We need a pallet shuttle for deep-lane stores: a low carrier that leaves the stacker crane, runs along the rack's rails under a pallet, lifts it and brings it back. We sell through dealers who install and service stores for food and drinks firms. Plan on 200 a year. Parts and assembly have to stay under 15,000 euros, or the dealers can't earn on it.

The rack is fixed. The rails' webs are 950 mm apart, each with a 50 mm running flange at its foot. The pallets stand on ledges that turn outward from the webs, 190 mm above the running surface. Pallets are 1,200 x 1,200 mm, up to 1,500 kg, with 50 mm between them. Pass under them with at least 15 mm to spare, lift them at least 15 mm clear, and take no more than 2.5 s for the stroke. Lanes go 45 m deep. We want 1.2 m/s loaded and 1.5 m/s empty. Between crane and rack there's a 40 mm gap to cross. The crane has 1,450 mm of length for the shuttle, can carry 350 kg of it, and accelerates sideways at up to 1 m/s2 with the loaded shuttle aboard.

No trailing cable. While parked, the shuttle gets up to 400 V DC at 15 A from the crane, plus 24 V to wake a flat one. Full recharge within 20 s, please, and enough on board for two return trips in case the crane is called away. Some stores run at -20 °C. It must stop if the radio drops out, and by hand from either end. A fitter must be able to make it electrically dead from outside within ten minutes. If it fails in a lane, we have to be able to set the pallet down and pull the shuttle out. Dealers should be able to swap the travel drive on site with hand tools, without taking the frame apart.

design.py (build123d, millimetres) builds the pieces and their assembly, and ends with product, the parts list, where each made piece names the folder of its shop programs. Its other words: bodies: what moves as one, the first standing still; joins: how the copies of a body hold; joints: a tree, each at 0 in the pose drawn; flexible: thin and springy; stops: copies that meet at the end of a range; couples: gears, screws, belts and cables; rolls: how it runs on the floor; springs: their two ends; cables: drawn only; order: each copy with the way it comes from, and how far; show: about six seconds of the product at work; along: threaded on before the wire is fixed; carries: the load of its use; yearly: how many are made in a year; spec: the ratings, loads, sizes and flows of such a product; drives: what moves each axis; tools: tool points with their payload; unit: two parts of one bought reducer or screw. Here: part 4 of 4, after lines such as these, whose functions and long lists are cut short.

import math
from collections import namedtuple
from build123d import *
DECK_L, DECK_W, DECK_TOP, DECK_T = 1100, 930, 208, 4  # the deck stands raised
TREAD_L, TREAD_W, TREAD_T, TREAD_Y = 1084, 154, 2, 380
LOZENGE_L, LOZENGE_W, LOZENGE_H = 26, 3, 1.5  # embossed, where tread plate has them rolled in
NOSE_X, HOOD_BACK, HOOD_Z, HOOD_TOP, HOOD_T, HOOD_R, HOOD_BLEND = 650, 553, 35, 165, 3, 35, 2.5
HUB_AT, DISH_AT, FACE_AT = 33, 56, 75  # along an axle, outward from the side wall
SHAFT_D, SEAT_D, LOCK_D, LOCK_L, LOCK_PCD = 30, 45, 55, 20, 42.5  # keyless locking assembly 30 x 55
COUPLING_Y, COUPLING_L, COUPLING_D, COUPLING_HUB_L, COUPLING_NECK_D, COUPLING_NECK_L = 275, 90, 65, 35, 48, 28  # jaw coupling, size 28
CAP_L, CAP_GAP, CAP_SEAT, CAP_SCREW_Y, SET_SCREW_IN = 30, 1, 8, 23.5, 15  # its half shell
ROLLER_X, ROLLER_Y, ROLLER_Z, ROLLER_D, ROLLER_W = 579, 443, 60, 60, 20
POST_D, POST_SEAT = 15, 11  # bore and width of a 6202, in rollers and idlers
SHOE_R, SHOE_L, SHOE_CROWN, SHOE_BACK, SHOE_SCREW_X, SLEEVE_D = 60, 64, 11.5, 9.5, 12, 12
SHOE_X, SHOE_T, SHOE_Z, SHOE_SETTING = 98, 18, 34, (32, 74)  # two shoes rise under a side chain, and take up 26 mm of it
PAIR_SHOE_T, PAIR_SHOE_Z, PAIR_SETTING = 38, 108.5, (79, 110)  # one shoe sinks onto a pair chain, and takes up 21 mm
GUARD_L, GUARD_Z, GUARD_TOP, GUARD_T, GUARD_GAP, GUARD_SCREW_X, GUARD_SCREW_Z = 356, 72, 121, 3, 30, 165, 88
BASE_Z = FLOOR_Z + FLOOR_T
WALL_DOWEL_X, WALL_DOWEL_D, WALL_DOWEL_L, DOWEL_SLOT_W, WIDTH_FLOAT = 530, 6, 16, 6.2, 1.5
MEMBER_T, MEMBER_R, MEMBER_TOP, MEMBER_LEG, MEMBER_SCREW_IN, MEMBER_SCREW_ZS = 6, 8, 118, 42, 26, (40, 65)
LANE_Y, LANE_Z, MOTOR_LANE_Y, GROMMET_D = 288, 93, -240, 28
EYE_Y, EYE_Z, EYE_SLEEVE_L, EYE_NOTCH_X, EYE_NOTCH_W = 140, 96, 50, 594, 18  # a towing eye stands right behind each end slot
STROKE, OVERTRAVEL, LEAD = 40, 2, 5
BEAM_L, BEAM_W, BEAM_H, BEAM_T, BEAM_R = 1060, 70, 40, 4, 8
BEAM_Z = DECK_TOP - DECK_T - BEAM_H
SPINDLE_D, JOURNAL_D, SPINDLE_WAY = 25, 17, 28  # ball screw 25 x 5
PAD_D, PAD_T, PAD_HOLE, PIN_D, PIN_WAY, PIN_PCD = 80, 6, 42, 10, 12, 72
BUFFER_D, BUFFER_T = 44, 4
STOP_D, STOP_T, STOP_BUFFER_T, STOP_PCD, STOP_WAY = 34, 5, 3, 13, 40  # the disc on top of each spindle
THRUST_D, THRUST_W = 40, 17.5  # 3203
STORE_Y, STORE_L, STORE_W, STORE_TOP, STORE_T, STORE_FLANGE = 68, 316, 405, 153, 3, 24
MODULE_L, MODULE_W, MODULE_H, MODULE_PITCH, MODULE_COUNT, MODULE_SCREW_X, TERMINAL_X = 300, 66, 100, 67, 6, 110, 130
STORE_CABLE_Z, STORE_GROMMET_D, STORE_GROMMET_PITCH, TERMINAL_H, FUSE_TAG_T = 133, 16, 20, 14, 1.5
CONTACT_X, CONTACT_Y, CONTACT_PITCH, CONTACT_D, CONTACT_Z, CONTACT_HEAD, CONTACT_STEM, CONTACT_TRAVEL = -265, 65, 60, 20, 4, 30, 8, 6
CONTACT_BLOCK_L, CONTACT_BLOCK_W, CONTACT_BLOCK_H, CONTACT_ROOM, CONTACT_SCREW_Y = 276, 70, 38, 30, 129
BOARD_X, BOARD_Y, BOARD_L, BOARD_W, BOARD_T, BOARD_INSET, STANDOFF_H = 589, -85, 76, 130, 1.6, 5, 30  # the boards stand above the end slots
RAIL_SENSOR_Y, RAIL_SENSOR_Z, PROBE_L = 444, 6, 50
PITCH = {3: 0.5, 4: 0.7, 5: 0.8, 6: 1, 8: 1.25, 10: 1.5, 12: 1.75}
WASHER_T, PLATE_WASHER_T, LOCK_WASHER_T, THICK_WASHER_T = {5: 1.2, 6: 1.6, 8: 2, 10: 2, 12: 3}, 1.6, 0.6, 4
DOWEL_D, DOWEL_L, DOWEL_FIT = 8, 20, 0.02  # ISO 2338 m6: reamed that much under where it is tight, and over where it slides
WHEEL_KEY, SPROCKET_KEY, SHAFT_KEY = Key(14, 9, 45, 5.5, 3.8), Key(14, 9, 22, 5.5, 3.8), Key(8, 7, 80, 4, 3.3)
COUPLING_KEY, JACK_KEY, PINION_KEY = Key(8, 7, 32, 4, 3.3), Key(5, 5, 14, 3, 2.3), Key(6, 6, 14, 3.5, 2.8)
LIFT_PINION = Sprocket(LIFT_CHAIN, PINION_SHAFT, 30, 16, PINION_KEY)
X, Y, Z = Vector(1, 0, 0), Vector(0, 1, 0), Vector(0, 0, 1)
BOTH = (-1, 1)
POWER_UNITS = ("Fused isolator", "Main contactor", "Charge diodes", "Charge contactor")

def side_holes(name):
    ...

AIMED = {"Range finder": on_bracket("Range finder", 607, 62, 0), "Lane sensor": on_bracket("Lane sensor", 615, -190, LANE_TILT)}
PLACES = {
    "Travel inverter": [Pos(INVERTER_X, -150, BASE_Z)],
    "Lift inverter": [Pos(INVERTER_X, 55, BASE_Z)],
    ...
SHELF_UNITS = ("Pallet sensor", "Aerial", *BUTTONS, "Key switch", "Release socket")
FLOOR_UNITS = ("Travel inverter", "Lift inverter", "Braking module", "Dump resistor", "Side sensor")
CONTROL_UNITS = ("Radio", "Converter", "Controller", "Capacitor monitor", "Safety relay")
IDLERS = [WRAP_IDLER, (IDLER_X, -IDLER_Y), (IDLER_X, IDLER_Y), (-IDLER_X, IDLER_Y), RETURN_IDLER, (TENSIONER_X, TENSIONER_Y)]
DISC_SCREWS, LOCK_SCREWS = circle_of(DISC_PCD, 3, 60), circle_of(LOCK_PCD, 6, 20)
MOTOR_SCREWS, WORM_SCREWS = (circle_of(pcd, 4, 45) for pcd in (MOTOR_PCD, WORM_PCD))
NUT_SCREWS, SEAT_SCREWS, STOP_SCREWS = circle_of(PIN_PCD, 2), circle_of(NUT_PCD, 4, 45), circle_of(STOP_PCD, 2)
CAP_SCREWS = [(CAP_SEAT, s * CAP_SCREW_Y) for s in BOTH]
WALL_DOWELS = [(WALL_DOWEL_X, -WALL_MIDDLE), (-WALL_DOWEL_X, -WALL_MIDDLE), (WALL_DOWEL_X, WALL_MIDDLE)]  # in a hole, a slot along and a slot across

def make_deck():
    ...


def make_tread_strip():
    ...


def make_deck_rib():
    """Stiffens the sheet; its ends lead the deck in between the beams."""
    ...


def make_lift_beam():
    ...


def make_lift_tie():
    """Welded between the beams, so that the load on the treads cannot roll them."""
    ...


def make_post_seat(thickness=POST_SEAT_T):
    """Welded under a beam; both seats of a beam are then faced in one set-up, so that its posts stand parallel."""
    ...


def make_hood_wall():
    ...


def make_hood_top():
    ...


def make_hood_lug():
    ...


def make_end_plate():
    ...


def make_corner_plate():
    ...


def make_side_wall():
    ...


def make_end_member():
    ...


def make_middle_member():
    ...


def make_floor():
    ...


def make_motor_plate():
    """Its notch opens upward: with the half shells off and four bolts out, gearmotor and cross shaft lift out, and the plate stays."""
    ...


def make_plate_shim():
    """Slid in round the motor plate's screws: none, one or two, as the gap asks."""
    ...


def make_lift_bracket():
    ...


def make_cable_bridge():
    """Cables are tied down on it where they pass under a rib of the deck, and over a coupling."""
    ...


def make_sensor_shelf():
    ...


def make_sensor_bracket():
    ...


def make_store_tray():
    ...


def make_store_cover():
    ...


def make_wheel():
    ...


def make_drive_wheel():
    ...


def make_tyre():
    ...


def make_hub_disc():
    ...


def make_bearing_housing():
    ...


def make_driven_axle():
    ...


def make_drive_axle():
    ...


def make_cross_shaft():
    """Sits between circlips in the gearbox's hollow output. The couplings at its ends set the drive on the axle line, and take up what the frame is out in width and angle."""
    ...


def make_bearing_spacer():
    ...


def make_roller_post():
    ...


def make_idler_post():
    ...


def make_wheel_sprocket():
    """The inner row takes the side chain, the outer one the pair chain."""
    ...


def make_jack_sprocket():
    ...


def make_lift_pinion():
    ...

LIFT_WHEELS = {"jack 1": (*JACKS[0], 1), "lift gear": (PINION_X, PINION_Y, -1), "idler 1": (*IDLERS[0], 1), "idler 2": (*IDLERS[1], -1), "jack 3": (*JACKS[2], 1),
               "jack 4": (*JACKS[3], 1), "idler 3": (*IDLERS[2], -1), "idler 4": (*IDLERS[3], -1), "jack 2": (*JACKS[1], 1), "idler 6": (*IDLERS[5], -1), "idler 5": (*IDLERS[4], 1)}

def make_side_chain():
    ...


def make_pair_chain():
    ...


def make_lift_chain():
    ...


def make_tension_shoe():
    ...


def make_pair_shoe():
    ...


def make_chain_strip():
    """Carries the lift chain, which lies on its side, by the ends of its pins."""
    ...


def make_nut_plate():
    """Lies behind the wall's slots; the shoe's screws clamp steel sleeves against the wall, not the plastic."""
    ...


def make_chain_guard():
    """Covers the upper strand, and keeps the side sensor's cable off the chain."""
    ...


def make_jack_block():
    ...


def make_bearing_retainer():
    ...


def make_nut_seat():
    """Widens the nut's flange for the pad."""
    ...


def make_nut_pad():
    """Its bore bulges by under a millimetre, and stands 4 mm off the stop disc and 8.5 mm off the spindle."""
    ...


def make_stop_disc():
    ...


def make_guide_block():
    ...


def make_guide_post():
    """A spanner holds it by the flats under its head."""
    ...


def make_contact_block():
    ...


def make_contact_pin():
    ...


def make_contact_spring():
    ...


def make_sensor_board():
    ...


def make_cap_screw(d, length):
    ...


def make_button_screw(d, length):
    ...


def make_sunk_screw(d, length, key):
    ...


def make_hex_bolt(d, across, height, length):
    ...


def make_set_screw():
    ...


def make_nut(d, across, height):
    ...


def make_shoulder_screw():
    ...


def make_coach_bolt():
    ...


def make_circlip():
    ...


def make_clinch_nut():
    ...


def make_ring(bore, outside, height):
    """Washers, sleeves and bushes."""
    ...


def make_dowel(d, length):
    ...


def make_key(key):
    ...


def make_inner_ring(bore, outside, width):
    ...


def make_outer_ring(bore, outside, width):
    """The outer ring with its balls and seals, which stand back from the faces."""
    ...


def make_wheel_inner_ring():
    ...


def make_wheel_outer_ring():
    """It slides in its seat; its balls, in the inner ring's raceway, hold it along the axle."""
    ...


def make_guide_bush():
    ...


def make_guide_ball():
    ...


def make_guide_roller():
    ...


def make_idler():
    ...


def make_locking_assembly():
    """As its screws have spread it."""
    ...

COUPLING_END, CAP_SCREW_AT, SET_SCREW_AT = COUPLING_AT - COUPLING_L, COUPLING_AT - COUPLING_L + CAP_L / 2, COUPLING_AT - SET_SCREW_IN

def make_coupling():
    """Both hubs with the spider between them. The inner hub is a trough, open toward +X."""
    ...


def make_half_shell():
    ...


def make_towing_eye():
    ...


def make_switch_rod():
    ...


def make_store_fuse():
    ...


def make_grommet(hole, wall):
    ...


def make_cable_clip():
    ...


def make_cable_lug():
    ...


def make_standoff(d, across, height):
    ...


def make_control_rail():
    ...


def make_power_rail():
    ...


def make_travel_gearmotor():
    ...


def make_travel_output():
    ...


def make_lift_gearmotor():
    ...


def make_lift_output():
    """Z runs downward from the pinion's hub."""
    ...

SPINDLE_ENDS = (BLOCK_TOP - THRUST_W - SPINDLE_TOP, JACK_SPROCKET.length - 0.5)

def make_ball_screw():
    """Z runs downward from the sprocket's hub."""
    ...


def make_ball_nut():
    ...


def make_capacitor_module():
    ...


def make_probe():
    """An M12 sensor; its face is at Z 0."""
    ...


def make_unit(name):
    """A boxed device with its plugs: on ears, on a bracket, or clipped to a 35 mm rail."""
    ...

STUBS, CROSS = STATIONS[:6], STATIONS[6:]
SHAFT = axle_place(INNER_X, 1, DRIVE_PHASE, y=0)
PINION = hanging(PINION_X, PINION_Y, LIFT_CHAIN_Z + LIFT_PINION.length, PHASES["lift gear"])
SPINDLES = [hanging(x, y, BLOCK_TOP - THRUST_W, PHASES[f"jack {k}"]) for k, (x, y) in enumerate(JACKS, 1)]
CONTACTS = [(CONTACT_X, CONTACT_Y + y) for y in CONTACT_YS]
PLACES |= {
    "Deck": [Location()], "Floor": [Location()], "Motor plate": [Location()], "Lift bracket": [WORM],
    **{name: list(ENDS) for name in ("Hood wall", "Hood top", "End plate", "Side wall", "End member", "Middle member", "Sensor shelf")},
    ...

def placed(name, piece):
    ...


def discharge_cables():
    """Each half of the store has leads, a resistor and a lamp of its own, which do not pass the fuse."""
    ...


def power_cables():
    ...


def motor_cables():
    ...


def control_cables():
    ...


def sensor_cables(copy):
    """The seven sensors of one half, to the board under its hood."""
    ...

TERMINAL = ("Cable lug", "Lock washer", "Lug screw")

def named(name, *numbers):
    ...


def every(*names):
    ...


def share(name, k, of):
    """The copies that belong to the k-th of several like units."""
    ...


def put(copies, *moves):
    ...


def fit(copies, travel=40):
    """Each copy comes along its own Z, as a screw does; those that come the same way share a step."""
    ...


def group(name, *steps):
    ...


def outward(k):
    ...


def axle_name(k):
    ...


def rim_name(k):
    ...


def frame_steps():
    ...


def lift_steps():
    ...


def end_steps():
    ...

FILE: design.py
def drive_steps():
    """The half shells are closed while the motor plate hangs loose, so that the couplings put the drive on the axle line. Its bolts, shim and screws then fix it where it lies."""
    return [*fit(named("Travel inverter"), 150), *fit(named("Unit screw")[:4], 140), *(put(named("Coupling", k), -40 * outward(k)) for k in (1, 2)), *fit(named("Set screw"), 20),
            put(named("Motor plate"), 150 * Z),
            group("cross shaft", put(named("Cross shaft")), *fit(named("Shaft key"), 15), *fit(named("Circlip", 4), 90)),
            group("travel drive", put(every("Travel gearmotor", "Travel output")), put(["@cross shaft"], 430 * Y), *fit(named("Circlip", 3), 300), *fit(named("Coupling key", 3, 4), 15)),
            put(["@travel drive"], 150 * Z), put(named("Half shell"), 60 * Z), *fit(named("Shell screw"), 40),
            *fit(named("Gearmotor washer"), 10), *fit(named("Gearmotor bolt"), 35), put(named("Plate shim"), 30 * Y), *fit(named("Plate washer"), 10), *fit(named("Plate screw"), 25),
            *fit(named("Cable bridge", 1, 2), 80), *fit(named("Bridge screw", 1, 2, 3, 4), 20),
            group("lift drive", put(named("Lift bracket")), put(every("Lift gearmotor", "Lift output"), 80 * Z), *fit(named("Worm screw"), 20), *fit(named("Pinion key"), 8),
                  *fit(named("Lift pinion"), 25), *fit(named("Sprocket washer", 5), 10), *fit(named("Sprocket screw", 5), 20)),
            put(["@lift drive"], 150 * Z), *fit(named("Bracket screw"), 20), {"put": named("Lift chain"), "in_place": "threaded"}]


def chain_set(k):
    """The three endless chains of one side are looped over their four sprockets on the bench, and slide onto the axles with them."""
    chains = named("Side chain", k) + named("Pair chain", k, k + 2)
    return [group(f"chains {k}", put(named("Wheel sprocket", *range(k, 9, 2))), {"put": chains, "in_place": "threaded"}), put([f"@chains {k}"], 60 * outward(k))]


def travel_steps():
    steps = [*chain_set(1), *chain_set(2), *fit(named("Rail sensor"), 30), *fit(named("Sensor nut", 1, 2, 3, 4), 45),
             *fit(every("Tension shoe", "Pair shoe"), 70), *fit(every("Shoe sleeve", "Pair sleeve"), 45),
             *(put(named("Nut plate", *range(k, 9, 2)), -3 * outward(k), 150 * Z) for k in (1, 2)), *fit(named("Shoe washer"), 40), *fit(every("Shoe screw", "Pair screw"), 60),
             *fit(named("Guard spacer"), 40), *(put(named("Chain guard", k), 50 * outward(k)) for k in (1, 2)), *fit(named("Guard screw"), 40)]
    for k in range(1, 9):
        steps += [group(f"wheel {k}", put([rim_name(k)]), {"put": named("Tyre", k), "in_place": "poured"}), put([f"@wheel {k}"], 50 * outward(k))]
    return steps + [*fit(every("Hub disc", "Locking assembly"), 50), *fit(every("Disc screw", "Locking screw"), 40), *fit(named("Roller post"), 50),
                    put(every("Roller hub", "Guide roller"), 40 * Z), *fit(named("Roller washer"), 20), *fit(named("Roller bolt"), 70), *fit(named("Roller nut"), 20)]


def sensor_group(k):
    sensor = every(*AIMED)[k - 1]
    return group(f"sensor {k}", put(named("Sensor bracket", k)), put([sensor], 20 * Plane(PLACES["Sensor bracket"][k - 1]).y_dir), *fit(named("Aiming screw", 2 * k - 1, 2 * k), 30))


def electric_steps():
    sensors = range(1, len(PLACES["Sensor bracket"]) + 1)
    return [
        group("contacts", put(named("Contact block")), put(named("Contact spring"), -40 * Z), put(named("Contact pin"), -50 * Z),
              *(step for name in TERMINAL for step in fit(named(name, 1, 2, 3, 4), 15))),
        put(["@contacts"], 150 * Z), *fit(named("Block washer") + named("Cable lug", 5, 6), 150), *fit(named("Block screw") + named("Lock washer", 5, 6), 150), *fit(named("Lug screw", 5, 6), 150),
        *fit(named("Cable bridge", 3), 80), *fit(named("Bridge screw", 5, 6), 20),
        group("store", put(named("Store tray")), *fit(named("Clinch nut"), 10), *fit(named("Store grommet"), 20), put(named("Capacitor module"), 140 * Z)),
        put(["@store"], 150 * Z), *fit(named("Module screw"), 25), *fit(named("Store fuse"), 40), *fit(named("Fuse screw"), 40), *fit(named("Store cover"), 150), *fit(named("Cover screw"), 20),
        *fit(every("Control rail", "Power rail", *FLOOR_UNITS[1:]), 150), *fit(named("Rail screw"), 150), *(put(named(name), 150 * Z) for name in CONTROL_UNITS + POWER_UNITS),
        *fit(named("Switch rod"), 340), put(named("Key switch"), -60 * X), *fit(every("Standoff", *(name for name in SHELF_UNITS if name != "Key switch")), 80),
        *(sensor_group(k) for k in sensors), put([f"@sensor {k}" for k in sensors], 80 * Z), *fit(named("Aiming screw")[2 * len(sensors):], 80), *fit(named("Sensor board"), 80),
        *fit(named("Unit screw")[4:] + named("Board screw"), 140), *fit(named("Cable clip"), 20), *fit(named("Clip screw"), 20)]


def cover_steps():
    """The ties are welded in a jig that holds the beams by their faced seats. The posts get their guides on the bench, and are tightened once the guides are screwed on."""
    steps = fit(named("Nut pad"), 20)
    steps += [group(f"beam {k}", put(named("Lift beam", k)), *fit(named("Post seat", k, k + 2), 20)) for k in (1, 2)]
    steps += [group(f"guide {k}", put(named("Guide block", k)), put(named("Guide bush", k) + named("Guide ball", k), 30 * Z), put(named("Guide post", k), -90 * Z)) for k in range(1, 5)]
    steps += [group("lift frame", put(["@beam 2"]), put(named("Lift tie"), -30 * Y), put(["@beam 1"], -30 * Y), *(step for name in TERMINAL for step in fit(named(name, 7), 15)),
                    put([f"@guide {k}" for k in range(1, 5)], -30 * Z), *fit(named("Post washer"), 70), *fit(named("Post screw"), 70)),
              put(["@lift frame"], 120 * Z), *fit(named("Nut screw"), 70), *fit(named("Guide screw"), 20)]
    for k, s in enumerate(BOTH, 1):
        steps += [group(f"hood {k}", put(named("Hood wall", k)), put(share("Hood lug", k, 2), -30 * Z), *fit(named("Hood top", k), 20)),
                  put([f"@hood {k}"], 130 * s * X), put(named("End plate", k), 30 * s * X)]
    return steps + [*fit(every("Hood screw", "End plate screw"), 25),
                    group("deck", put(named("Deck")), put(named("Deck rib"), -160 * Z), *fit(named("Tread strip"), 20)), put(["@deck"], 160 * Z),
                    *fit(named("Deck washer"), 20), *fit(named("Deck screw"), 20)]


def axle_body(k):
    fixed = [f"Wheel bearing inner ring-{n}" for n in (2 * k - 1, 2 * k)] + [axle_name(k), rim_name(k), *(f"{name}-{k}" for name in ("Tyre", "Bearing spacer", "Wheel sprocket"))]
    if k <= 6:
        fixed += [*share("Disc screw", k, 6), *(f"{name}-{k}" for name in ("Wheel key", "Hub disc", "Axle washer", "Axle screw"))]
    return fixed


def hinge(name, place, body=None):
    return {"name": name, "type": "hinge", "on": "frame", "moves": body or name, "at": list(place.position), "axis": [round(abs(v)) for v in Plane(place).z_dir]}


def made(folder, material, finish):
    return {"folder": folder, "material": material, "finish": finish}


def standard(name, finish="zinc steel"):
    return {"bought": name, "finish": finish}


def unit(name, finish, material, grams, threads=()):
    return {"bought": name, "finish": finish, "material": material, "grams": grams, **({"threads": list(threads)} if threads else {})}


def thread(d, start, end, male=False, pitch=None):
    return {"male": male, "d": d, "pitch": pitch or PITCH[d], "from": list(start), "to": list(end)}


def threads(d, points, z0, z1):
    return [thread(d, (x, y, z0), (x, y, z1)) for x, y in points]


def side_threads(name):
    return [thread(4, (x, y, z), (x, y + 8, z)) for x, y, z in side_holes(name)]


def standoff_threads(d, height):
    return [thread(d, (0, 0, 0), (0, 0, -d - 2), male=True), thread(d, (0, 0, height), (0, 0, height - 2 * d))]


YELLOW, DARK, ZINC, BLACK = "#f5c80a paint", "#1e1f21 paint", "zinc steel", "blackened steel"
S235, C45 = "mild steel S235", "steel C45"
BEARING_6206 = "deep groove ball bearing 6206-2RS C3, 30 x 62 x 16, low-temperature grease"
BEARING_3203 = "double-row angular contact ball bearing 3203-2RS, 17 x 40 x 17.5"
TRAVEL_MOTOR = "servo gearmotor 400 V DC link, 2 kW 6.4 Nm, parallel-shaft helical gearbox 15:1 with hollow output 30, 24 V brake, absolute encoder"
LIFT_MOTOR = "servo gearmotor 400 V DC link, 750 W 2.4 Nm, worm gearbox 12:1, 24 V brake, absolute encoder"
BALL_SCREW = "ball screw 25 x 5 with machined ends and flange nut DIN 69051, three turns, with wipers"
GUIDE_BEARING = "self-aligning plain bearing 20 x 35 x 16, a ball of oiled sintered bronze in a steel ring"
ROLLER = "guide roller 60 x 20, polyurethane on a sealed ball bearing 6202"
IDLER = "idler sprocket 06B-1, 17 teeth, on a sealed ball bearing 6202"

if __name__ == "__main__":
    assembly = Compound(children=[
        *placed("Deck", make_deck()),  # Deck
        *placed("Tread strip", make_tread_strip()),  # Tread strip
        *placed("Deck rib", make_deck_rib()),  # Deck rib
        *placed("Lift beam", make_lift_beam()),  # Lift beam
        *placed("Lift tie", make_lift_tie()),  # Lift tie
        *placed("Post seat", make_post_seat()),  # Post seat
        *placed("Deck washer", make_ring(5.3, 10, LOCK_WASHER_T)),  # Deck washer
        *placed("Deck screw", make_button_screw(5, 12)),  # Deck screw
        *placed("Hood wall", make_hood_wall()),  # Hood wall
        *placed("Hood top", make_hood_top()),  # Hood top
        *placed("Hood lug", make_hood_lug()),  # Hood lug
        *placed("Hood screw", make_button_screw(6, 20)),  # Hood screw
        *placed("End plate", make_end_plate()),  # End plate
        *placed("End plate screw", make_button_screw(5, 8)),  # End plate screw
        *placed("Corner plate", make_corner_plate()),  # Corner plate
        *placed("Side wall", make_side_wall()),  # Side wall
        *placed("End member", make_end_member()),  # End member
        *placed("Middle member", make_middle_member()),  # Middle member
        *placed("Member washer", make_ring(10.5, 20, WASHER_T[10])),  # Member washer
        *placed("Member screw", make_cap_screw(10, 16)),  # Member screw
        *placed("Floor", make_floor()),  # Floor
        *placed("Floor screw", make_button_screw(6, 12)),  # Floor screw
        *placed("Foot screw", make_button_screw(5, 10)),  # Foot screw
        *placed("Nose screw", make_button_screw(6, 25)),  # Nose screw
        *placed("Wall dowel", make_dowel(WALL_DOWEL_D, WALL_DOWEL_L)),  # Wall dowel
        *placed("Towing eye", make_towing_eye()),  # Towing eye
        *placed("Eye sleeve", make_ring(13, 30, EYE_SLEEVE_L)),  # Eye sleeve
        *placed("Eye washer", make_ring(13, 37, WASHER_T[12])),  # Eye washer
        *placed("Eye screw", make_cap_screw(12, 70)),  # Eye screw
        *placed("Bearing housing", make_bearing_housing()),  # Bearing housing
        *placed("Housing screw", make_cap_screw(8, 20)),  # Housing screw
        *placed("Wheel bearing inner ring", make_wheel_inner_ring()),  # Wheel bearing inner ring
        *placed("Wheel bearing outer ring", make_wheel_outer_ring()),  # Wheel bearing outer ring
        *placed("Bearing spacer", make_bearing_spacer()),  # Bearing spacer
        *placed("Drive axle", make_drive_axle()),  # Drive axle
        *placed("Circlip", make_circlip()),  # Circlip
        *placed("Driven axle", make_driven_axle()),  # Driven axle
        *placed("Axle washer", make_ring(13, 37, WASHER_T[12])),  # Axle washer
        *placed("Axle screw", make_cap_screw(12, 25)),  # Axle screw
        *placed("Wheel", make_wheel()),  # Wheel
        *placed("Drive wheel", make_drive_wheel()),  # Drive wheel
        *placed("Tyre", make_tyre()),  # Tyre
        *placed("Wheel key", make_key(WHEEL_KEY)),  # Wheel key
        *placed("Hub disc", make_hub_disc()),  # Hub disc
        *placed("Disc screw", make_sunk_screw(6, 16, 4)),  # Disc screw
        *placed("Cross shaft", make_cross_shaft()),  # Cross shaft
        *placed("Coupling", make_coupling()),  # Coupling
        *placed("Half shell", make_half_shell()),  # Half shell
        *placed("Shell screw", make_cap_screw(8, 20)),  # Shell screw
        *placed("Locking assembly", make_locking_assembly()),  # Locking assembly
        *placed("Locking screw", make_cap_screw(6, 16)),  # Locking screw
        *placed("Set screw", make_set_screw()),  # Set screw
        *placed("Wheel sprocket", make_wheel_sprocket()),  # Wheel sprocket
        *placed("Sprocket key", make_key(SPROCKET_KEY)),  # Sprocket key
        *placed("Shaft key", make_key(SHAFT_KEY)),  # Shaft key
        *placed("Coupling key", make_key(COUPLING_KEY)),  # Coupling key
        *placed("Side chain", make_side_chain()),  # Side chain
        *placed("Pair chain", make_pair_chain()),  # Pair chain
        *placed("Tension shoe", make_tension_shoe()),  # Tension shoe
        *placed("Pair shoe", make_pair_shoe()),  # Pair shoe
        *placed("Shoe sleeve", make_ring(6.4, SLEEVE_D, SHOE_T)),  # Shoe sleeve
        *placed("Pair sleeve", make_ring(6.4, SLEEVE_D, PAIR_SHOE_T)),  # Pair sleeve
        *placed("Nut plate", make_nut_plate()),  # Nut plate
        *placed("Shoe washer", make_ring(6.4, 18, WASHER_T[6])),  # Shoe washer
        *placed("Shoe screw", make_cap_screw(6, 35)),  # Shoe screw
        *placed("Pair screw", make_cap_screw(6, 55)),  # Pair screw
        *placed("Chain guard", make_chain_guard()),  # Chain guard
        *placed("Guard spacer", make_standoff(6, 10, GUARD_GAP)),  # Guard spacer
        *placed("Guard screw", make_button_screw(6, 12)),  # Guard screw
        *placed("Motor plate", make_motor_plate()),  # Motor plate
        *placed("Plate shim", make_plate_shim()),  # Plate shim
        *placed("Plate washer", make_ring(8.4, 16, PLATE_WASHER_T)),  # Plate washer
        *placed("Plate screw", make_button_screw(8, 20)),  # Plate screw
        *placed("Travel gearmotor", make_travel_gearmotor()),  # Travel gearmotor
        *placed("Travel output", make_travel_output()),  # Travel output
        *placed("Gearmotor washer", make_ring(10.5, 20, WASHER_T[10])),  # Gearmotor washer
        *placed("Gearmotor bolt", make_hex_bolt(10, 16, 6.4, 30)),  # Gearmotor bolt
        *placed("Roller post", make_roller_post()),  # Roller post
        *placed("Roller hub", make_inner_ring(POST_D, 21, POST_SEAT)),  # Roller hub
        *placed("Guide roller", make_guide_roller()),  # Guide roller
        *placed("Roller washer", make_ring(8.4, 21, THICK_WASHER_T)),  # Roller washer
        *placed("Roller bolt", make_hex_bolt(8, 13, 5.3, 65)),  # Roller bolt
        *placed("Roller nut", make_nut(8, 13, 6.8)),  # Roller nut
        *placed("Jack block", make_jack_block()),  # Jack block
        *placed("Jack dowel", make_dowel(DOWEL_D, DOWEL_L)),  # Jack dowel
        *placed("Jack screw", make_cap_screw(10, 20)),  # Jack screw
        *placed("Jack bearing inner ring", make_inner_ring(JOURNAL_D, 26, THRUST_W)),  # Jack bearing inner ring
        *placed("Jack bearing outer ring", make_outer_ring(26, THRUST_D, THRUST_W)),  # Jack bearing outer ring
        *placed("Bearing retainer", make_bearing_retainer()),  # Bearing retainer
        *placed("Retainer screw", make_cap_screw(5, 10)),  # Retainer screw
        *placed("Ball screw", make_ball_screw()),  # Ball screw
        *placed("Ball nut", make_ball_nut()),  # Ball nut
        *placed("Nut seat", make_nut_seat()),  # Nut seat
        *placed("Seat screw", make_cap_screw(6, 16)),  # Seat screw
        *placed("Stop disc", make_stop_disc()),  # Stop disc
        *placed("Stop screw", make_sunk_screw(5, 12, 3)),  # Stop screw
        *placed("Stop buffer", make_ring(SPINDLE_D, STOP_D, STOP_BUFFER_T)),  # Stop buffer
        *placed("Nut pad", make_nut_pad()),  # Nut pad
        *placed("Nut screw", make_shoulder_screw()),  # Nut screw
        *placed("Buffer", make_ring(SPINDLE_WAY, BUFFER_D, BUFFER_T)),  # Buffer
        *placed("Jack sprocket", make_jack_sprocket()),  # Jack sprocket
        *placed("Jack key", make_key(JACK_KEY)),  # Jack key
        *placed("Sprocket washer", make_ring(8.4, 24, WASHER_T[8])),  # Sprocket washer
        *placed("Sprocket screw", make_button_screw(8, 16)),  # Sprocket screw
        *placed("Lift bracket", make_lift_bracket()),  # Lift bracket
        *placed("Bracket screw", make_cap_screw(6, 12)),  # Bracket screw
        *placed("Lift gearmotor", make_lift_gearmotor()),  # Lift gearmotor
        *placed("Lift output", make_lift_output()),  # Lift output
        *placed("Worm screw", make_sunk_screw(6, 16, 4)),  # Worm screw
        *placed("Lift pinion", make_lift_pinion()),  # Lift pinion
        *placed("Pinion key", make_key(PINION_KEY)),  # Pinion key
        *placed("Idler post", make_idler_post()),  # Idler post
        *placed("Idler hub", make_inner_ring(POST_D, 21, POST_SEAT)),  # Idler hub
        *placed("Idler", make_idler()),  # Idler
        *placed("Idler washer", make_ring(8.4, 24, WASHER_T[8])),  # Idler washer
        *placed("Idler screw", make_button_screw(8, 35)),  # Idler screw
        *placed("Idler nut", make_nut(8, 13, 6.8)),  # Idler nut
        *placed("Tensioner bolt", make_coach_bolt()),  # Tensioner bolt
        *placed("Lift chain", make_lift_chain()),  # Lift chain
        *placed("Chain strip", make_chain_strip()),  # Chain strip
        *placed("Strip screw", make_sunk_screw(4, 10, 2.5)),  # Strip screw
        *placed("Guide block", make_guide_block()),  # Guide block
        *placed("Guide bush", make_guide_bush()),  # Guide bush
        *placed("Guide ball", make_guide_ball()),  # Guide ball
        *placed("Guide post", make_guide_post()),  # Guide post
        *placed("Guide screw", make_button_screw(8, 16)),  # Guide screw
        *placed("Post washer", make_ring(10.5, 20, WASHER_T[10])),  # Post washer
        *placed("Post screw", make_cap_screw(10, 25)),  # Post screw
        *placed("Store tray", make_store_tray()),  # Store tray
        *placed("Store cover", make_store_cover()),  # Store cover
        *placed("Clinch nut", make_clinch_nut()),  # Clinch nut
        *placed("Cover screw", make_button_screw(5, 10)),  # Cover screw
        *placed("Capacitor module", make_capacitor_module()),  # Capacitor module
        *placed("Module screw", make_button_screw(6, 16)),  # Module screw
        *placed("Store fuse", make_store_fuse()),  # Store fuse
        *placed("Fuse screw", make_button_screw(5, 8)),  # Fuse screw
        *placed("Store grommet", make_grommet(STORE_GROMMET_D, STORE_T)),  # Store grommet
        *placed("Grommet", make_grommet(GROMMET_D, MEMBER_T)),  # Grommet
        *placed("Cable bridge", make_cable_bridge()),  # Cable bridge
        *placed("Bridge screw", make_button_screw(6, 12)),  # Bridge screw
        *placed("Contact block", make_contact_block()),  # Contact block
        *placed("Contact pin", make_contact_pin()),  # Contact pin
        *placed("Contact spring", make_contact_spring()),  # Contact spring
        *placed("Block washer", make_ring(5.3, 15, WASHER_T[5])),  # Block washer
        *placed("Block screw", make_cap_screw(5, 45)),  # Block screw
        *placed("Cable lug", make_cable_lug()),  # Cable lug
        *placed("Lock washer", make_ring(5.3, 10, LOCK_WASHER_T)),  # Lock washer
        *placed("Lug screw", make_button_screw(5, 8)),  # Lug screw
        *placed("Control rail", make_control_rail()),  # Control rail
        *placed("Power rail", make_power_rail()),  # Power rail
        *placed("Rail screw", make_button_screw(5, 6)),  # Rail screw
        *placed("Travel inverter", make_unit("Travel inverter")),  # Travel inverter
        *placed("Lift inverter", make_unit("Lift inverter")),  # Lift inverter
        *placed("Braking module", make_unit("Braking module")),  # Braking module
        *placed("Radio", make_unit("Radio")),  # Radio
        *placed("Converter", make_unit("Converter")),  # Converter
        *placed("Controller", make_unit("Controller")),  # Controller
        *placed("Capacitor monitor", make_unit("Capacitor monitor")),  # Capacitor monitor
        *placed("Safety relay", make_unit("Safety relay")),  # Safety relay
        *placed("Charge contactor", make_unit("Charge contactor")),  # Charge contactor
        *placed("Charge diodes", make_unit("Charge diodes")),  # Charge diodes
        *placed("Fused isolator", make_unit("Fused isolator")),  # Fused isolator
        *placed("Switch rod", make_switch_rod()),  # Switch rod
        *placed("Key switch", make_unit("Key switch")),  # Key switch
        *placed("Dump resistor", make_unit("Dump resistor")),  # Dump resistor
        *placed("Main contactor", make_unit("Main contactor")),  # Main contactor
        *placed("Sensor shelf", make_sensor_shelf()),  # Sensor shelf
        *placed("Shelf screw", make_button_screw(5, 10)),  # Shelf screw
        *placed("Range finder", make_unit("Range finder")),  # Range finder
        *placed("Lane sensor", make_unit("Lane sensor")),  # Lane sensor
        *placed("Pallet sensor", make_unit("Pallet sensor")),  # Pallet sensor
        *placed("Side sensor", make_unit("Side sensor")),  # Side sensor
        *placed("Sensor bracket", make_sensor_bracket()),  # Sensor bracket
        *placed("Aiming screw", make_cap_screw(4, 8)),  # Aiming screw
        *placed("Release socket", make_unit("Release socket")),  # Release socket
        *placed("Aerial", make_unit("Aerial")),  # Aerial
        *placed("Stop button", make_unit("Stop button")),  # Stop button
        *placed("Near stop button", make_unit("Near stop button")),  # Near stop button
        *placed("Unit screw", make_cap_screw(4, 8)),  # Unit screw
        *placed("Sensor board", make_sensor_board()),  # Sensor board
        *placed("Standoff", make_standoff(3, 5.5, STANDOFF_H)),  # Standoff
        *placed("Board screw", make_cap_screw(3, 6)),  # Board screw
        *placed("Rail sensor", make_probe()),  # Rail sensor
        *placed("Lift switch", make_probe()),  # Lift switch
        *placed("Sensor nut", make_nut(12, 18, 6)),  # Sensor nut
        *placed("Cable clip", make_cable_clip()),  # Cable clip
        *placed("Clip screw", make_cap_screw(4, 8)),  # Clip screw
    ])

product = {
    "name": "Pallet channel shuttle",
    "yearly": 200,
    "pieces": {
        "Deck": made("deck", S235, YELLOW),
        "Tread strip": made("tread_strip", "aluminium 5052-H32", "aluminium"),
        "Deck rib": made("deck_rib", S235, YELLOW),
        "Lift beam": made("lift_beam", S235, DARK),
        "Lift tie": made("lift_tie", S235, DARK),
        "Post seat": made("post_seat", S235, DARK),
        "Deck washer": unit("serrated lock washer DIN 6798 A, M5", ZINC, "steel", 0.3),
        "Deck screw": standard("ISO7380 M5x12"),
        "Hood wall": made("hood_wall", S235, YELLOW),
        "Hood top": made("hood_top", S235, YELLOW),
        "Hood lug": made("hood_lug", S235, YELLOW),
        "Hood screw": standard("ISO7380 M6x20"),
        "End plate": made("end_plate", "aluminium 5052-H32", "#b9b7b8 paint"),
        "End plate screw": standard("ISO7380 M5x8"),
        "Corner plate": made("corner_plate", S235, ZINC),
        "Side wall": made("side_wall", "structural steel S355", DARK),
        "End member": made("end_member", S235, DARK),
        "Middle member": made("middle_member", S235, DARK),
        "Member washer": standard("ISO7089 M10"),
        "Member screw": standard("ISO4762 M10x16"),
        "Floor": made("floor", S235, ZINC),
        "Floor screw": standard("ISO7380 M6x12"),
        "Foot screw": standard("ISO7380 M5x10"),
        "Nose screw": standard("ISO7380 M6x25"),
        "Wall dowel": standard("ISO2338 6x16", "steel"),
        "Towing eye": unit("lifting eye DIN 582 M12, 340 kg", BLACK, "steel", 160, threads(12, [(0, 0)], 0, 12)),
        "Eye sleeve": unit("spacer sleeve 13 x 30 x 50", BLACK, "steel", 225),
        "Eye washer": unit("washer ISO 7093, M12", ZINC, "steel", 22),
        "Eye screw": standard("ISO4762 M12x70"),
        "Bearing housing": made("bearing_housing", C45, ZINC),
        "Housing screw": standard("ISO4762 M8x20"),
        "Wheel bearing inner ring": unit(BEARING_6206, "steel", "steel", 60),
        "Wheel bearing outer ring": unit(BEARING_6206, "steel", "steel", 140),
        "Bearing spacer": made("bearing_spacer", S235, BLACK),
        "Drive axle": made("drive_axle", "alloy steel 42CrMo4", BLACK),
        "Circlip": {**unit("circlip DIN 471, 30 x 1.5", BLACK, "spring steel", 3.3), "flexible": True},
        "Driven axle": made("driven_axle", "alloy steel 42CrMo4", BLACK),
        "Axle washer": unit("washer ISO 7093, M12", ZINC, "steel", 22),
        "Axle screw": standard("ISO4762 M12x25"),
        "Wheel": made("wheel", C45, ZINC),
        "Drive wheel": made("drive_wheel", C45, ZINC),
        "Tyre": made("tyre", "TPU", "#b5601a plastic"),
        "Wheel key": unit("parallel key DIN 6885 A 14 x 9 x 45", "steel", "steel", 42),
        "Hub disc": made("hub_disc", C45, ZINC),
        "Disc screw": standard("ISO10642 M6x16"),
        "Cross shaft": made("cross_shaft", "alloy steel 42CrMo4", BLACK),
        "Coupling": unit("jaw coupling size 28, steel hubs, 98 Shore A, 160 Nm, bores 30", BLACK, "steel", 1150,
                         [thread(6, (COUPLING_NECK_D / 2, 0, SET_SCREW_AT), (SHAFT_D / 2 + COUPLING_KEY.hub_depth, 0, SET_SCREW_AT)),
                          *(thread(8, (-CAP_GAP / 2, y, CAP_SCREW_AT), (-17, y, CAP_SCREW_AT)) for _, y in CAP_SCREWS)]),
        "Half shell": unit("half shell of a split clamping hub, size 28, bore 30 with keyway", BLACK, "steel", 235),
        "Shell screw": standard("ISO4762 M8x20", BLACK),
        "Locking assembly": unit("keyless locking assembly 30 x 55, clamping ring, 500 Nm", "steel", "steel", 270, threads(6, LOCK_SCREWS, DISH_AT, DISH_AT - 20)),
        "Locking screw": standard("ISO4762 M6x16", BLACK),
        "Set screw": standard("ISO4026 M6x8", BLACK),
        "Wheel sprocket": made("wheel_sprocket", C45, BLACK),
        "Sprocket key": unit("parallel key DIN 6885 A 14 x 9 x 22", "steel", "steel", 19),
        "Shaft key": unit("parallel key DIN 6885 A 8 x 7 x 80", "steel", "steel", 34),
        "Coupling key": unit("parallel key DIN 6885 A 8 x 7 x 32", "steel", "steel", 13),
        "Side chain": unit("roller chain 08B-1, 92 links, riveted endless", "steel", "steel", 810),
        "Pair chain": unit("roller chain 08B-1, 52 links, riveted endless", "steel", "steel", 460),
        "Tension shoe": made("tension_shoe", "acetal (POM)", "black plastic"),
        "Pair shoe": made("pair_shoe", "acetal (POM)", "black plastic"),
        "Shoe sleeve": unit("spacer sleeve 6.4 x 12 x 18", ZINC, "steel", 11),

        "Pair sleeve": unit("spacer sleeve 6.4 x 12 x 38", ZINC, "steel", 24),
        "Nut plate": made("nut_plate", S235, ZINC),
        "Shoe washer": unit("washer ISO 7093, M6", ZINC, "steel", 3),
        "Shoe screw": standard("ISO4762 M6x35"),
        "Pair screw": standard("ISO4762 M6x55", BLACK),
        "Chain guard": made("chain_guard", S235, DARK),
        "Guard spacer": unit("hexagon spacer M6 x 30, male and female", ZINC, "steel", 19, standoff_threads(6, GUARD_GAP)),
        "Guard screw": standard("ISO7380 M6x12", BLACK),
        "Motor plate": made("motor_plate", S235, DARK),
        "Plate shim": made("plate_shim", S235, ZINC),
        "Plate washer": standard("ISO7089 M8"),
        "Plate screw": standard("ISO7380 M8x20"),
        "Travel gearmotor": unit(TRAVEL_MOTOR, "#2b2d31 paint", "steel", 15000, threads(10, MOTOR_SCREWS, 0, -20)),
        "Travel output": unit(TRAVEL_MOTOR, "steel", "steel", 740),
        "Gearmotor washer": standard("ISO7089 M10"),
        "Gearmotor bolt": standard("ISO4017 M10x30"),
        "Roller post": made("roller_post", C45, ZINC),
        "Roller hub": unit(ROLLER, "steel", "steel", 14),
        "Guide roller": unit(ROLLER, "black plastic", "polyurethane", 95),
        "Roller washer": unit("thick washer DIN 7349, M8", ZINC, "steel", 9),
        "Roller bolt": standard("ISO4017 M8x65"),
        "Roller nut": standard("ISO4032 M8"),
        "Jack block": made("jack_block", S235, ZINC),
        "Jack dowel": standard("ISO2338 8x20", "steel"),
        "Jack screw": standard("ISO4762 M10x20"),
        "Jack bearing inner ring": unit(BEARING_3203, "steel", "steel", 33),
        "Jack bearing outer ring": unit(BEARING_3203, "steel", "steel", 63),
        "Bearing retainer": made("bearing_retainer", S235, ZINC),
        "Retainer screw": standard("ISO4762 M5x10"),
        "Ball screw": unit(BALL_SCREW, "steel", "steel", 380, threads(8, [(0, 0)], SPINDLE_ENDS[1], SPINDLE_ENDS[1] - 17) + threads(5, STOP_SCREWS, SPINDLE_ENDS[0], SPINDLE_ENDS[0] + 12)),
        "Ball nut": unit(BALL_SCREW, "steel", "steel", 300),
        "Nut seat": made("nut_seat", S235, ZINC),
        "Seat screw": standard("ISO4762 M6x16"),
        "Stop disc": made("stop_disc", "structural steel S355", ZINC),
        "Stop screw": standard("ISO10642 M5x12"),
        "Stop buffer": unit("buffer washer 25 x 34 x 3, polyurethane rubber 90 Shore A", "#b5601a rubber", "rubber", 1.5),
        "Nut pad": made("nut_pad", "rubber NBR", "black rubber"),
        "Nut screw": unit("shoulder screw ISO 7379, 10 x 10, M8", BLACK, "steel", 20, [thread(8, (0, 0, -BEAM_T - PAD_T), (0, 0, -BEAM_T - PAD_T - 13), male=True)]),
        "Buffer": unit("buffer washer 28 x 44 x 4, polyurethane rubber 90 Shore A", "#b5601a rubber", "rubber", 4.5),
        "Jack sprocket": made("jack_sprocket", C45, BLACK),
        "Jack key": unit("parallel key DIN 6885 A 5 x 5 x 14", "steel", "steel", 2.5),
        "Sprocket washer": unit("washer ISO 7093, M8", ZINC, "steel", 6),
        "Sprocket screw": standard("ISO7380 M8x16"),
        "Lift bracket": made("lift_bracket", S235, DARK),
        "Bracket screw": standard("ISO4762 M6x12"),
        "Lift gearmotor": unit(LIFT_MOTOR, "#2b2d31 paint", "aluminium", 5900, threads(6, WORM_SCREWS, 0, 14)),
        "Lift output": unit(LIFT_MOTOR, "steel", "steel", 155, threads(8, [(0, 0)], LIFT_PINION.length - 0.5, LIFT_PINION.length - 17.5)),
        "Worm screw": standard("ISO10642 M6x16"),
        "Lift pinion": made("lift_pinion", C45, BLACK),
        "Pinion key": unit("parallel key DIN 6885 A 6 x 6 x 14", "steel", "steel", 3.5),
        "Idler post": made("idler_post", C45, ZINC),
        "Idler hub": unit(IDLER, "steel", "steel", 14),
        "Idler": unit(IDLER, ZINC, "steel", 80),
        "Idler washer": unit("washer ISO 7093, M8", ZINC, "steel", 6),
        "Idler screw": standard("ISO7380 M8x35"),
        "Idler nut": standard("ISO4032 M8"),
        "Tensioner bolt": unit("coach bolt DIN 603 M8 x 35", ZINC, "steel", 20, [thread(8, (0, 0, -5), (0, 0, -35), male=True)]),
        "Lift chain": unit("roller chain 06B-1, 338 links, one of them a connecting link", "steel", "steel", 1260),
        "Chain strip": made("chain_strip", "acetal (POM)", "black plastic"),
        "Strip screw": standard("ISO10642 M4x10"),
        "Guide block": made("guide_block", S235, ZINC),
        "Guide bush": unit(GUIDE_BEARING, "steel", "steel", 35),
        "Guide ball": unit(GUIDE_BEARING, "bronze", "bronze", 30),
        "Guide post": made("guide_post", C45, "chrome"),
        "Guide screw": standard("ISO7380 M8x16"),  # low heads, which the apron of the deck passes
        "Post washer": standard("ISO7089 M10"),
        "Post screw": standard("ISO4762 M10x25"),
        "Store tray": made("store_tray", S235, ZINC),
        "Store cover": made("store_cover", "aluminium 5052-H32", "aluminium"),
        "Clinch nut": standard("CLINCH M5"),
        "Cover screw": standard("ISO7380 M5x10"),
        "Capacitor module": unit("ultracapacitor module 73 V 13 F, 27 cells, with balancing, temperature sensor and shrouded terminals", "#1f4f9a plastic", "plastic", 2300,
                                 threads(6, [(s * MODULE_SCREW_X, 0) for s in BOTH], 0, 10)
                                 + threads(5, [(s * TERMINAL_X, 0) for s in BOTH], MODULE_H + TERMINAL_H, MODULE_H + TERMINAL_H - 9)),
        "Module screw": standard("ISO7380 M6x16"),
        "Store fuse": unit("fuse with bolted tags, 500 V DC 32 A, breaks 20 kA", "white", "ceramic", 45),
        "Fuse screw": standard("ISO7380 M5x8"),
        "Store grommet": unit("rubber grommet EPDM, for a hole of 16", "black rubber", "rubber", 1),
        "Grommet": unit("rubber grommet EPDM, for a hole of 28", "black rubber", "rubber", 3),
        "Cable bridge": made("cable_bridge", S235, DARK),
        "Bridge screw": standard("ISO7380 M6x12"),
        "Contact block": made("contact_block", "PA6-GF30 V0", "white plastic"),
        "Contact pin": made("contact_pin", "brass C360", "silver"),
        "Contact spring": made("contact_spring", "stainless steel 304", "stainless steel"),
        "Block washer": unit("washer ISO 7093, M5", ZINC, "steel", 1.5),
        "Block screw": standard("ISO4762 M5x45"),
        "Cable lug": unit("ring cable lug M5, 4 mm2, insulated barrel", "tin", "copper", 4),
        "Lock washer": unit("serrated lock washer DIN 6798 A, M5", ZINC, "steel", 0.3),
        "Lug screw": standard("ISO7380 M5x8"),
        "Control rail": unit("mounting rail EN 60715, 35 x 7.5 x 520", ZINC, "steel", 190),
        "Power rail": unit("mounting rail EN 60715, 35 x 7.5 x 186", ZINC, "steel", 68),
        "Rail screw": standard("ISO7380 M5x6"),
        "Travel inverter": unit("servo inverter 400 V DC, 10 A, 20 A peak, with brake output and safe torque off", "aluminium", "aluminium", 2100),
        "Lift inverter": unit("servo inverter 400 V DC, 4 A, 8 A peak, with brake output and safe torque off", "aluminium", "aluminium", 1500),
        "Braking module": unit("dynamic braking module 400 V 4 A, coil 24 V, three break contacts and three resistors 22 ohm 25 W", "aluminium", "aluminium", 330),
        "Radio": unit("radio modem 24 V 3 W, point to point, with watchdog output", "#3a3d42 plastic", "plastic", 250),
        "Converter": unit("DC converter 250 to 450 V in, 24 V 10 A out, with a decoupled 24 V standby input", "#9da1a6 paint", "aluminium", 620),
        "Controller": unit("controller 24 V 8 W with CAN, RS-422 and 24 inputs and outputs", "#6d747c plastic", "plastic", 550),
        "Capacitor monitor": unit("capacitor monitor 24 V 2 W, voltage and temperature of six modules, with a trip contact", "#6d747c plastic", "plastic", 200),
        "Safety relay": unit("safety relay 24 V 2 W, two channels", "#e8c21a plastic", "plastic", 220),
        "Charge contactor": unit("DC contactor, two poles, 500 V 25 A, coil 24 V", "#d9dadb plastic", "plastic", 400),
        "Charge diodes": unit("blocking diode module 1200 V 25 A on a heat sink, two diodes in series in each pole, with bleed resistor and voltage monitor", "aluminium", "aluminium", 480),
        "Fused isolator": unit("fused isolator switch 500 V DC 25 A, four poles and two discharge contacts, with a 2 A fused branch", "#d9dadb plastic", "plastic", 420),
        "Switch rod": unit("extension rod 8 x 8 for an isolator switch", ZINC, "steel", 140),
        "Key switch": unit("key-locked handle for an isolator switch, with two LED lamps 30 to 250 V DC", "black plastic", "plastic", 110),
        "Dump resistor": unit("aluminium-clad braking resistor 50 ohm, 500 V, 200 W, 100 kJ pulse", "aluminium", "aluminium", 510),
        "Main contactor": unit("DC contactor, two poles, 500 V 25 A, coil 24 V, with precharge", "#d9dadb plastic", "plastic", 460),
        "Sensor shelf": made("sensor_shelf", S235, DARK),
        "Shelf screw": standard("ISO7380 M5x10", BLACK),
        "Range finder": unit("laser distance sensor 24 V 3 W, 50 m, RS-422", "#2a78c2 plastic", "plastic", 240, side_threads("Range finder")),
        "Lane sensor": unit("photoelectric distance sensor 24 V 1 W, 4 m, PNP", "#18275c plastic", "plastic", 45, side_threads("Lane sensor")),
        "Pallet sensor": unit("photoelectric sensor 24 V 1 W, PNP, background suppression", "black plastic", "plastic", 45),
        "Side sensor": unit("photoelectric sensor 24 V 1 W, PNP, for the rail's position marks", "#2a8fd6 plastic", "plastic", 40),
        "Sensor bracket": made("sensor_bracket", S235, DARK),
        "Aiming screw": standard("ISO4762 M4x8", BLACK),
        "Release socket": unit("socket M12 in a box, 24 V 4 A, for the brake release", "black plastic", "plastic", 45),
        "Aerial": unit("low-profile aerial 2.4 GHz", "black plastic", "plastic", 40),
        "Stop button": unit("emergency stop button in a box, two break contacts, 24 V", "#c0281e plastic", "plastic", 70),
        "Near stop button": unit("latching stop button in a box, two break contacts, 24 V", "black plastic", "plastic", 70),
        "Unit screw": standard("ISO4762 M4x8", BLACK),
        "Sensor board": made("sensor_board", "FR4", "green"),
        "Standoff": unit("hexagon spacer M3 x 30, male and female", "nickel", "brass", 6.5, standoff_threads(3, STANDOFF_H)),
        "Board screw": standard("ISO4762 M3x6"),
        "Rail sensor": unit("inductive sensor M12 x 1, 24 V 0.3 W, PNP, 8 mm range", "nickel", "brass", 28, [thread(12, (0, 0, 0), (0, 0, PROBE_L - 10), male=True, pitch=1)]),
        "Lift switch": unit("inductive sensor M12 x 1, 24 V 0.3 W, PNP, 4 mm range", "nickel", "brass", 28, [thread(12, (0, 0, 0), (0, 0, PROBE_L - 10), male=True, pitch=1)]),
        "Sensor nut": standard("ISO4035 M12x1"),
        "Cable clip": unit("cable clip for two 4 mm cables, screw fixing", "black plastic", "plastic", 1),
        "Clip screw": standard("ISO4762 M4x8", BLACK),
    },
    "bodies": {
        "frame": named("Floor"),
        "deck": every("Deck", "Tread strip", "Deck rib", "Deck washer", "Deck screw", "Lift beam", "Lift tie", "Ball nut", "Nut seat", "Seat screw", "Nut pad", "Nut screw",
                      "Post seat", "Guide post", "Post washer", "Post screw") + [f"{name}-7" for name in TERMINAL],
        "drive axle": axle_body(7) + axle_body(8) + every("Cross shaft", "Shaft key", "Travel output", "Coupling", "Half shell", "Shell screw", "Coupling key", "Set screw",
                                                          "Circlip", "Sprocket key", "Locking assembly", "Locking screw"),
        **{f"axle {k}": axle_body(k) for k in range(1, 7)},
        "lift gear": every("Lift output", "Lift pinion", "Pinion key") + ["Sprocket washer-5", "Sprocket screw-5"],
        **{f"jack {k}": [f"{name}-{k}" for name in ("Ball screw", "Jack bearing inner ring", "Jack sprocket", "Jack key", "Sprocket washer", "Sprocket screw", "Stop disc", "Stop buffer")]
           + share("Stop screw", k, 4) for k in range(1, 5)},
        **{f"idler {k}": named("Idler", k) for k in range(1, len(IDLERS) + 1)},
        **{f"roller {k}": named("Guide roller", k) for k in range(1, 5)},
        **{f"contact {k}": [f"{name}-{k}" for name in ("Contact pin", *TERMINAL)] for k in range(1, len(CONTACTS) + 1)},
    },
    "joins": [
        # MAG stitch and fillet welds; the hood's top seam is dressed round
        *([rib, "Deck-1", "weld"] for rib in named("Deck rib")),
        *([tie, beam, "weld"] for tie in named("Lift tie") for beam in named("Lift beam")),
        *([seat, f"Lift beam-{k}", "weld"] for k in (1, 2) for seat in named("Post seat", k, k + 2)),
        *([copy, f"Hood wall-{k}", "weld"] for k in (1, 2) for copy in share("Hood lug", k, 2) + named("Hood top", k)),
        *([strip, "Deck-1", "glue"] for strip in named("Tread strip")),
        # each tyre is bonded to a knurled, blasted and primed rim
        *([f"Tyre-{k}", rim_name(k), "overmould"] for k in range(1, 9)),
        *([ring, axle_name(k), "press"] for k in range(1, 9) for ring in share("Wheel bearing inner ring", k, 8)),
        # a locking assembly slides in free; its screws then draw its cones together until they press on shaft and hub
        *([f"Locking assembly-{k}", other, "press"] for k in (1, 2) for other in (f"Drive axle-{k}", f"Drive wheel-{k}")),
        *([clip, shaft, "snap"] for clip, shaft in zip(named("Circlip"), named("Drive axle") + 2 * named("Cross shaft"))),
        *([shell, "Cross shaft-1", "clamp"] for shell in named("Half shell")),
        *([f"{buffer}-{k}", f"{seat}-{k}", "glue"] for buffer, seat in (("Buffer", "Bearing retainer"), ("Stop buffer", "Stop disc")) for k in range(1, 5)),
        *([dowel, f"Side wall-{1 + (y > 0)}", "press"] for dowel, (_, y) in zip(named("Wall dowel"), WALL_DOWELS)),
        *([f"Guide bush-{k}", f"Guide block-{k}", "press"] for k in range(1, 5)),
        *([dowel, f"Jack block-{k}", "press"] for k in range(1, 5) for dowel in share("Jack dowel", k, 4)),
        *([nut, "Store tray-1", "press"] for nut in named("Clinch nut")),
        *([f"{name}-1", rail, "snap"] for names, rail in ((CONTROL_UNITS, "Control rail-1"), (POWER_UNITS, "Power rail-1")) for name in names),
    ],
    "joints": [
        hinge("travel", SHAFT, "drive axle"),
        # the working stroke, and the overtravel to the hard stop at each end
        {"name": "lift", "type": "slide", "on": "frame", "moves": "deck", "at": [0, 0, BEAM_Z], "axis": [0, 0, 1], "range": [-STROKE - OVERTRAVEL, OVERTRAVEL]},
        *(hinge(f"axle {k}", place) for k, place in enumerate(STUBS, 1)),
        hinge("lift gear", PINION),
        *(hinge(f"jack {k}", place) for k, place in enumerate(SPINDLES, 1)),
        *(hinge(f"idler {k}", place) for k, place in enumerate(PLACES["Idler"], 1)),
        *(hinge(f"roller {k}", place) for k, place in enumerate(PLACES["Guide roller"], 1)),
        *({"name": f"contact {k}", "type": "slide", "on": "frame", "moves": f"contact {k}", "at": [x, y, BASE_Z], "axis": [0, 0, 1], "range": [0, CONTACT_TRAVEL]}
          for k, (x, y) in enumerate(CONTACTS, 1)),
    ],
    "stops": [
        {"joint": "lift", "at": OVERTRAVEL, "between": ["Ball nut-1", "Stop buffer-1"]},
        {"joint": "lift", "at": -STROKE - OVERTRAVEL, "between": ["Ball nut-1", "Buffer-1"]},
        *({"joint": f"contact {k}", "at": end, "between": [f"{name}-{k}", "Contact block-1"]} for k in range(1, len(CONTACTS) + 1)
          for name, end in (("Cable lug", 0), ("Contact pin", CONTACT_TRAVEL))),
    ],
    "springs": [{"copy": f"Contact spring-{k}", "from": [f"contact {k}", [x, y, CONTACT_Z + CONTACT_HEAD]], "to": ["frame", [x, y, BASE_Z + CONTACT_ROOM]]}
                for k, (x, y) in enumerate(CONTACTS, 1)],
    "couples": [
        *({"follows": f"axle {k}", "drive": "travel" if by > 6 else f"axle {by}", "between": [f"Wheel sprocket-{k}", f"Wheel sprocket-{by}"], "belt": chain}
          for k, by, chain in zip((5, 6, 1, 2, 3, 4), (7, 8, 5, 6, 7, 8), every("Side chain", "Pair chain"))),
        *({"follows": f"jack {k}", "drive": "lift", "ratio": -360 / LEAD, "between": [f"Ball screw-{k}", f"Ball nut-{k}"], "unit": True} for k in range(1, 5)),
        {"follows": "lift gear", "drive": "jack 1", "between": ["Lift pinion-1", "Jack sprocket-1"], "belt": "Lift chain-1", "crossed": True},
        *({"follows": f"idler {k}", "drive": f"jack {jack}", "between": [f"Idler-{k}", f"Jack sprocket-{jack}"], "belt": "Lift chain-1", "crossed": LIFT_WHEELS[f"idler {k}"][2] < 0}
          for k, jack in enumerate((1, 3, 4, 2, 1, 2), 1)),
    ],
    "rolls": {"along": [1, 0, 0], "wheels": [["travel", "Tyre-7", "Tyre-8"], *([f"axle {k}", f"Tyre-{k}"] for k in range(1, 7))], "driven_by": "travel"},
    "drives": [
        # 6.4 Nm x 15 x 0.91 through gearbox and chains; the inverter limits the peak; 1.5 m/s is 3,070 rpm. No chain lies between the brake and the drive wheels;
        # a side chain passes a quarter of the torque: 560 N rated, 1,100 N at the peak
        {"joint": "travel", "by": ["Travel gearmotor-1", "Travel output-1"], "rated": 87, "peak": 170, "speed": 1230, "brake": True},
        # 2.4 Nm x 12 x 0.67 through worm, chain and screws of 5 mm lead; 3,000 rpm; downward the inverter allows a quarter of the peak, but all of it to back off the upper stop
        {"joint": "lift", "by": ["Lift gearmotor-1", "Lift output-1"], "rated": 24000, "peak": 36000, "speed": 20.8, "brake": True},
    ],
    "tools": [{"on": "Deck-1", "at": [0, 0, DECK_TOP + TREAD_T + LOZENGE_H], "payload_kg": 1500}],
    "carries": [{"on": named("Tread strip"), "newtons": 14715}],
    # Rails:
    #   400 V DC (280 to 400 V): six capacitor modules in series with a 32 A fuse in their middle, 2.16 F, 24 Wh usable; then the fused isolator, 25 A.
    #     The dock is a source of 15 A up to 400 V. It charges through two contacts, the charge contactor and the blocking diodes, which keep the contacts dead off the dock;
    #     their monitor tells the controller of a failed diode. An empty store fills in 58 s, and the converter starts at 250 V.
    #     The fourth contact earths the floor (the dock's earth strip is the longest), a strap the lift frame, and the deck's screws the deck.
    #     The key in the end slot turns the isolator by its rod: off, it parts store, dock and loads, and puts a 50 ohm dump resistor across each half of the store,
    #     from its outer lead to a short-circuit-proof white lead on its own side of the fuse. Whether the fuse is whole or blown, each half (4.33 F, 87 kJ) is under 30 V
    #     in 7 minutes, and its own lamp beside the key then goes out. The store is opened only with both lamps dark.
    #   400 V link, 20 A peak: main contactor to the travel inverter, and on to the lift inverter.
    #   24 V DC, 10 A: converter (on the isolator's 2 A branch) to the controller, which feeds radio, monitor, safety relay, both sensor boards (fused at 1.1 A)
    #     and the inverters' logic and brakes.
    #   24 V DC, 2 A from the dock: the pilot contact (grey cable, return by the earth contact) to the converter's standby input. It wakes the controls of an empty shuttle
    #     before any charge flows. Its strip is the shortest, and the dock gives 400 V only while the pilot draws current.
    #   24 V DC, 4 A from a recovery battery: a release socket at each end (brown cables, and on in the purple stop cable) lifts the travel brake for towing,
    #     or the lift brake to let a pallet sink against the braking module.
    # Loads:
    #   Travel motor (5 A, 10 A peak) and its brake: travel inverter, orange cable; its encoder: green cable.
    #   Lift motor (2.5 A, 4 A peak) and its brake: lift inverter, orange cable; its encoder: green cable.
    #   Braking module: on the lift inverter's motor terminals, orange cable. The inverter holds its contacts open while it drives; otherwise they join the three windings
    #     through 22 ohm each, and 1,500 kg sink at 3 mm/s (0.5 Nm, 410 rpm, 22 W).
    #   Range finder, lane, pallet, side and two rail sensors and one lift switch of each half: that half's sensor board, black cables; grey trunk to the controller.
    #   Stop button at each end (yellow cables) and the radio's watchdog (through the controller's grey cables): safety relay, which opens the main contactor
    #     and the charge contactor (yellow) and both safe-torque-off inputs (purple); the brakes fall in.
    #   Cell voltage and temperature: grey chain through the modules to the capacitor monitor. Its trip contact lies in the charge contactor's coil circuit (yellow),
    #     and opens at 71 V on any module, at 60 C, or without 24 V.
    "cables": [*power_cables(), *discharge_cables(), *motor_cables(), *control_cables(), *sensor_cables(0), *sensor_cables(1)],
    # the lift chain is threaded round its sprockets open, and closed with its connecting link, the clip on top
    "order": [*frame_steps(), *lift_steps(), *end_steps(), *drive_steps(), *travel_steps(), *electric_steps(), *cover_steps()],
    "show": [{"move": {"lift": -STROKE}, "seconds": 2}, {"move": {"travel": -720}, "seconds": 1.5}, {"move": {"lift": 0}, "seconds": 2}, {"move": {"travel": 0}, "seconds": 1.5}],
    "spec": {
        "grams": 300000,
        "size": [2 * NOSE_X, 2 * ROLLER_Y + ROLLER_D, DECK_TOP + TREAD_T + LOZENGE_H],
        "volts": 400, "watts": 2750,
    },
}
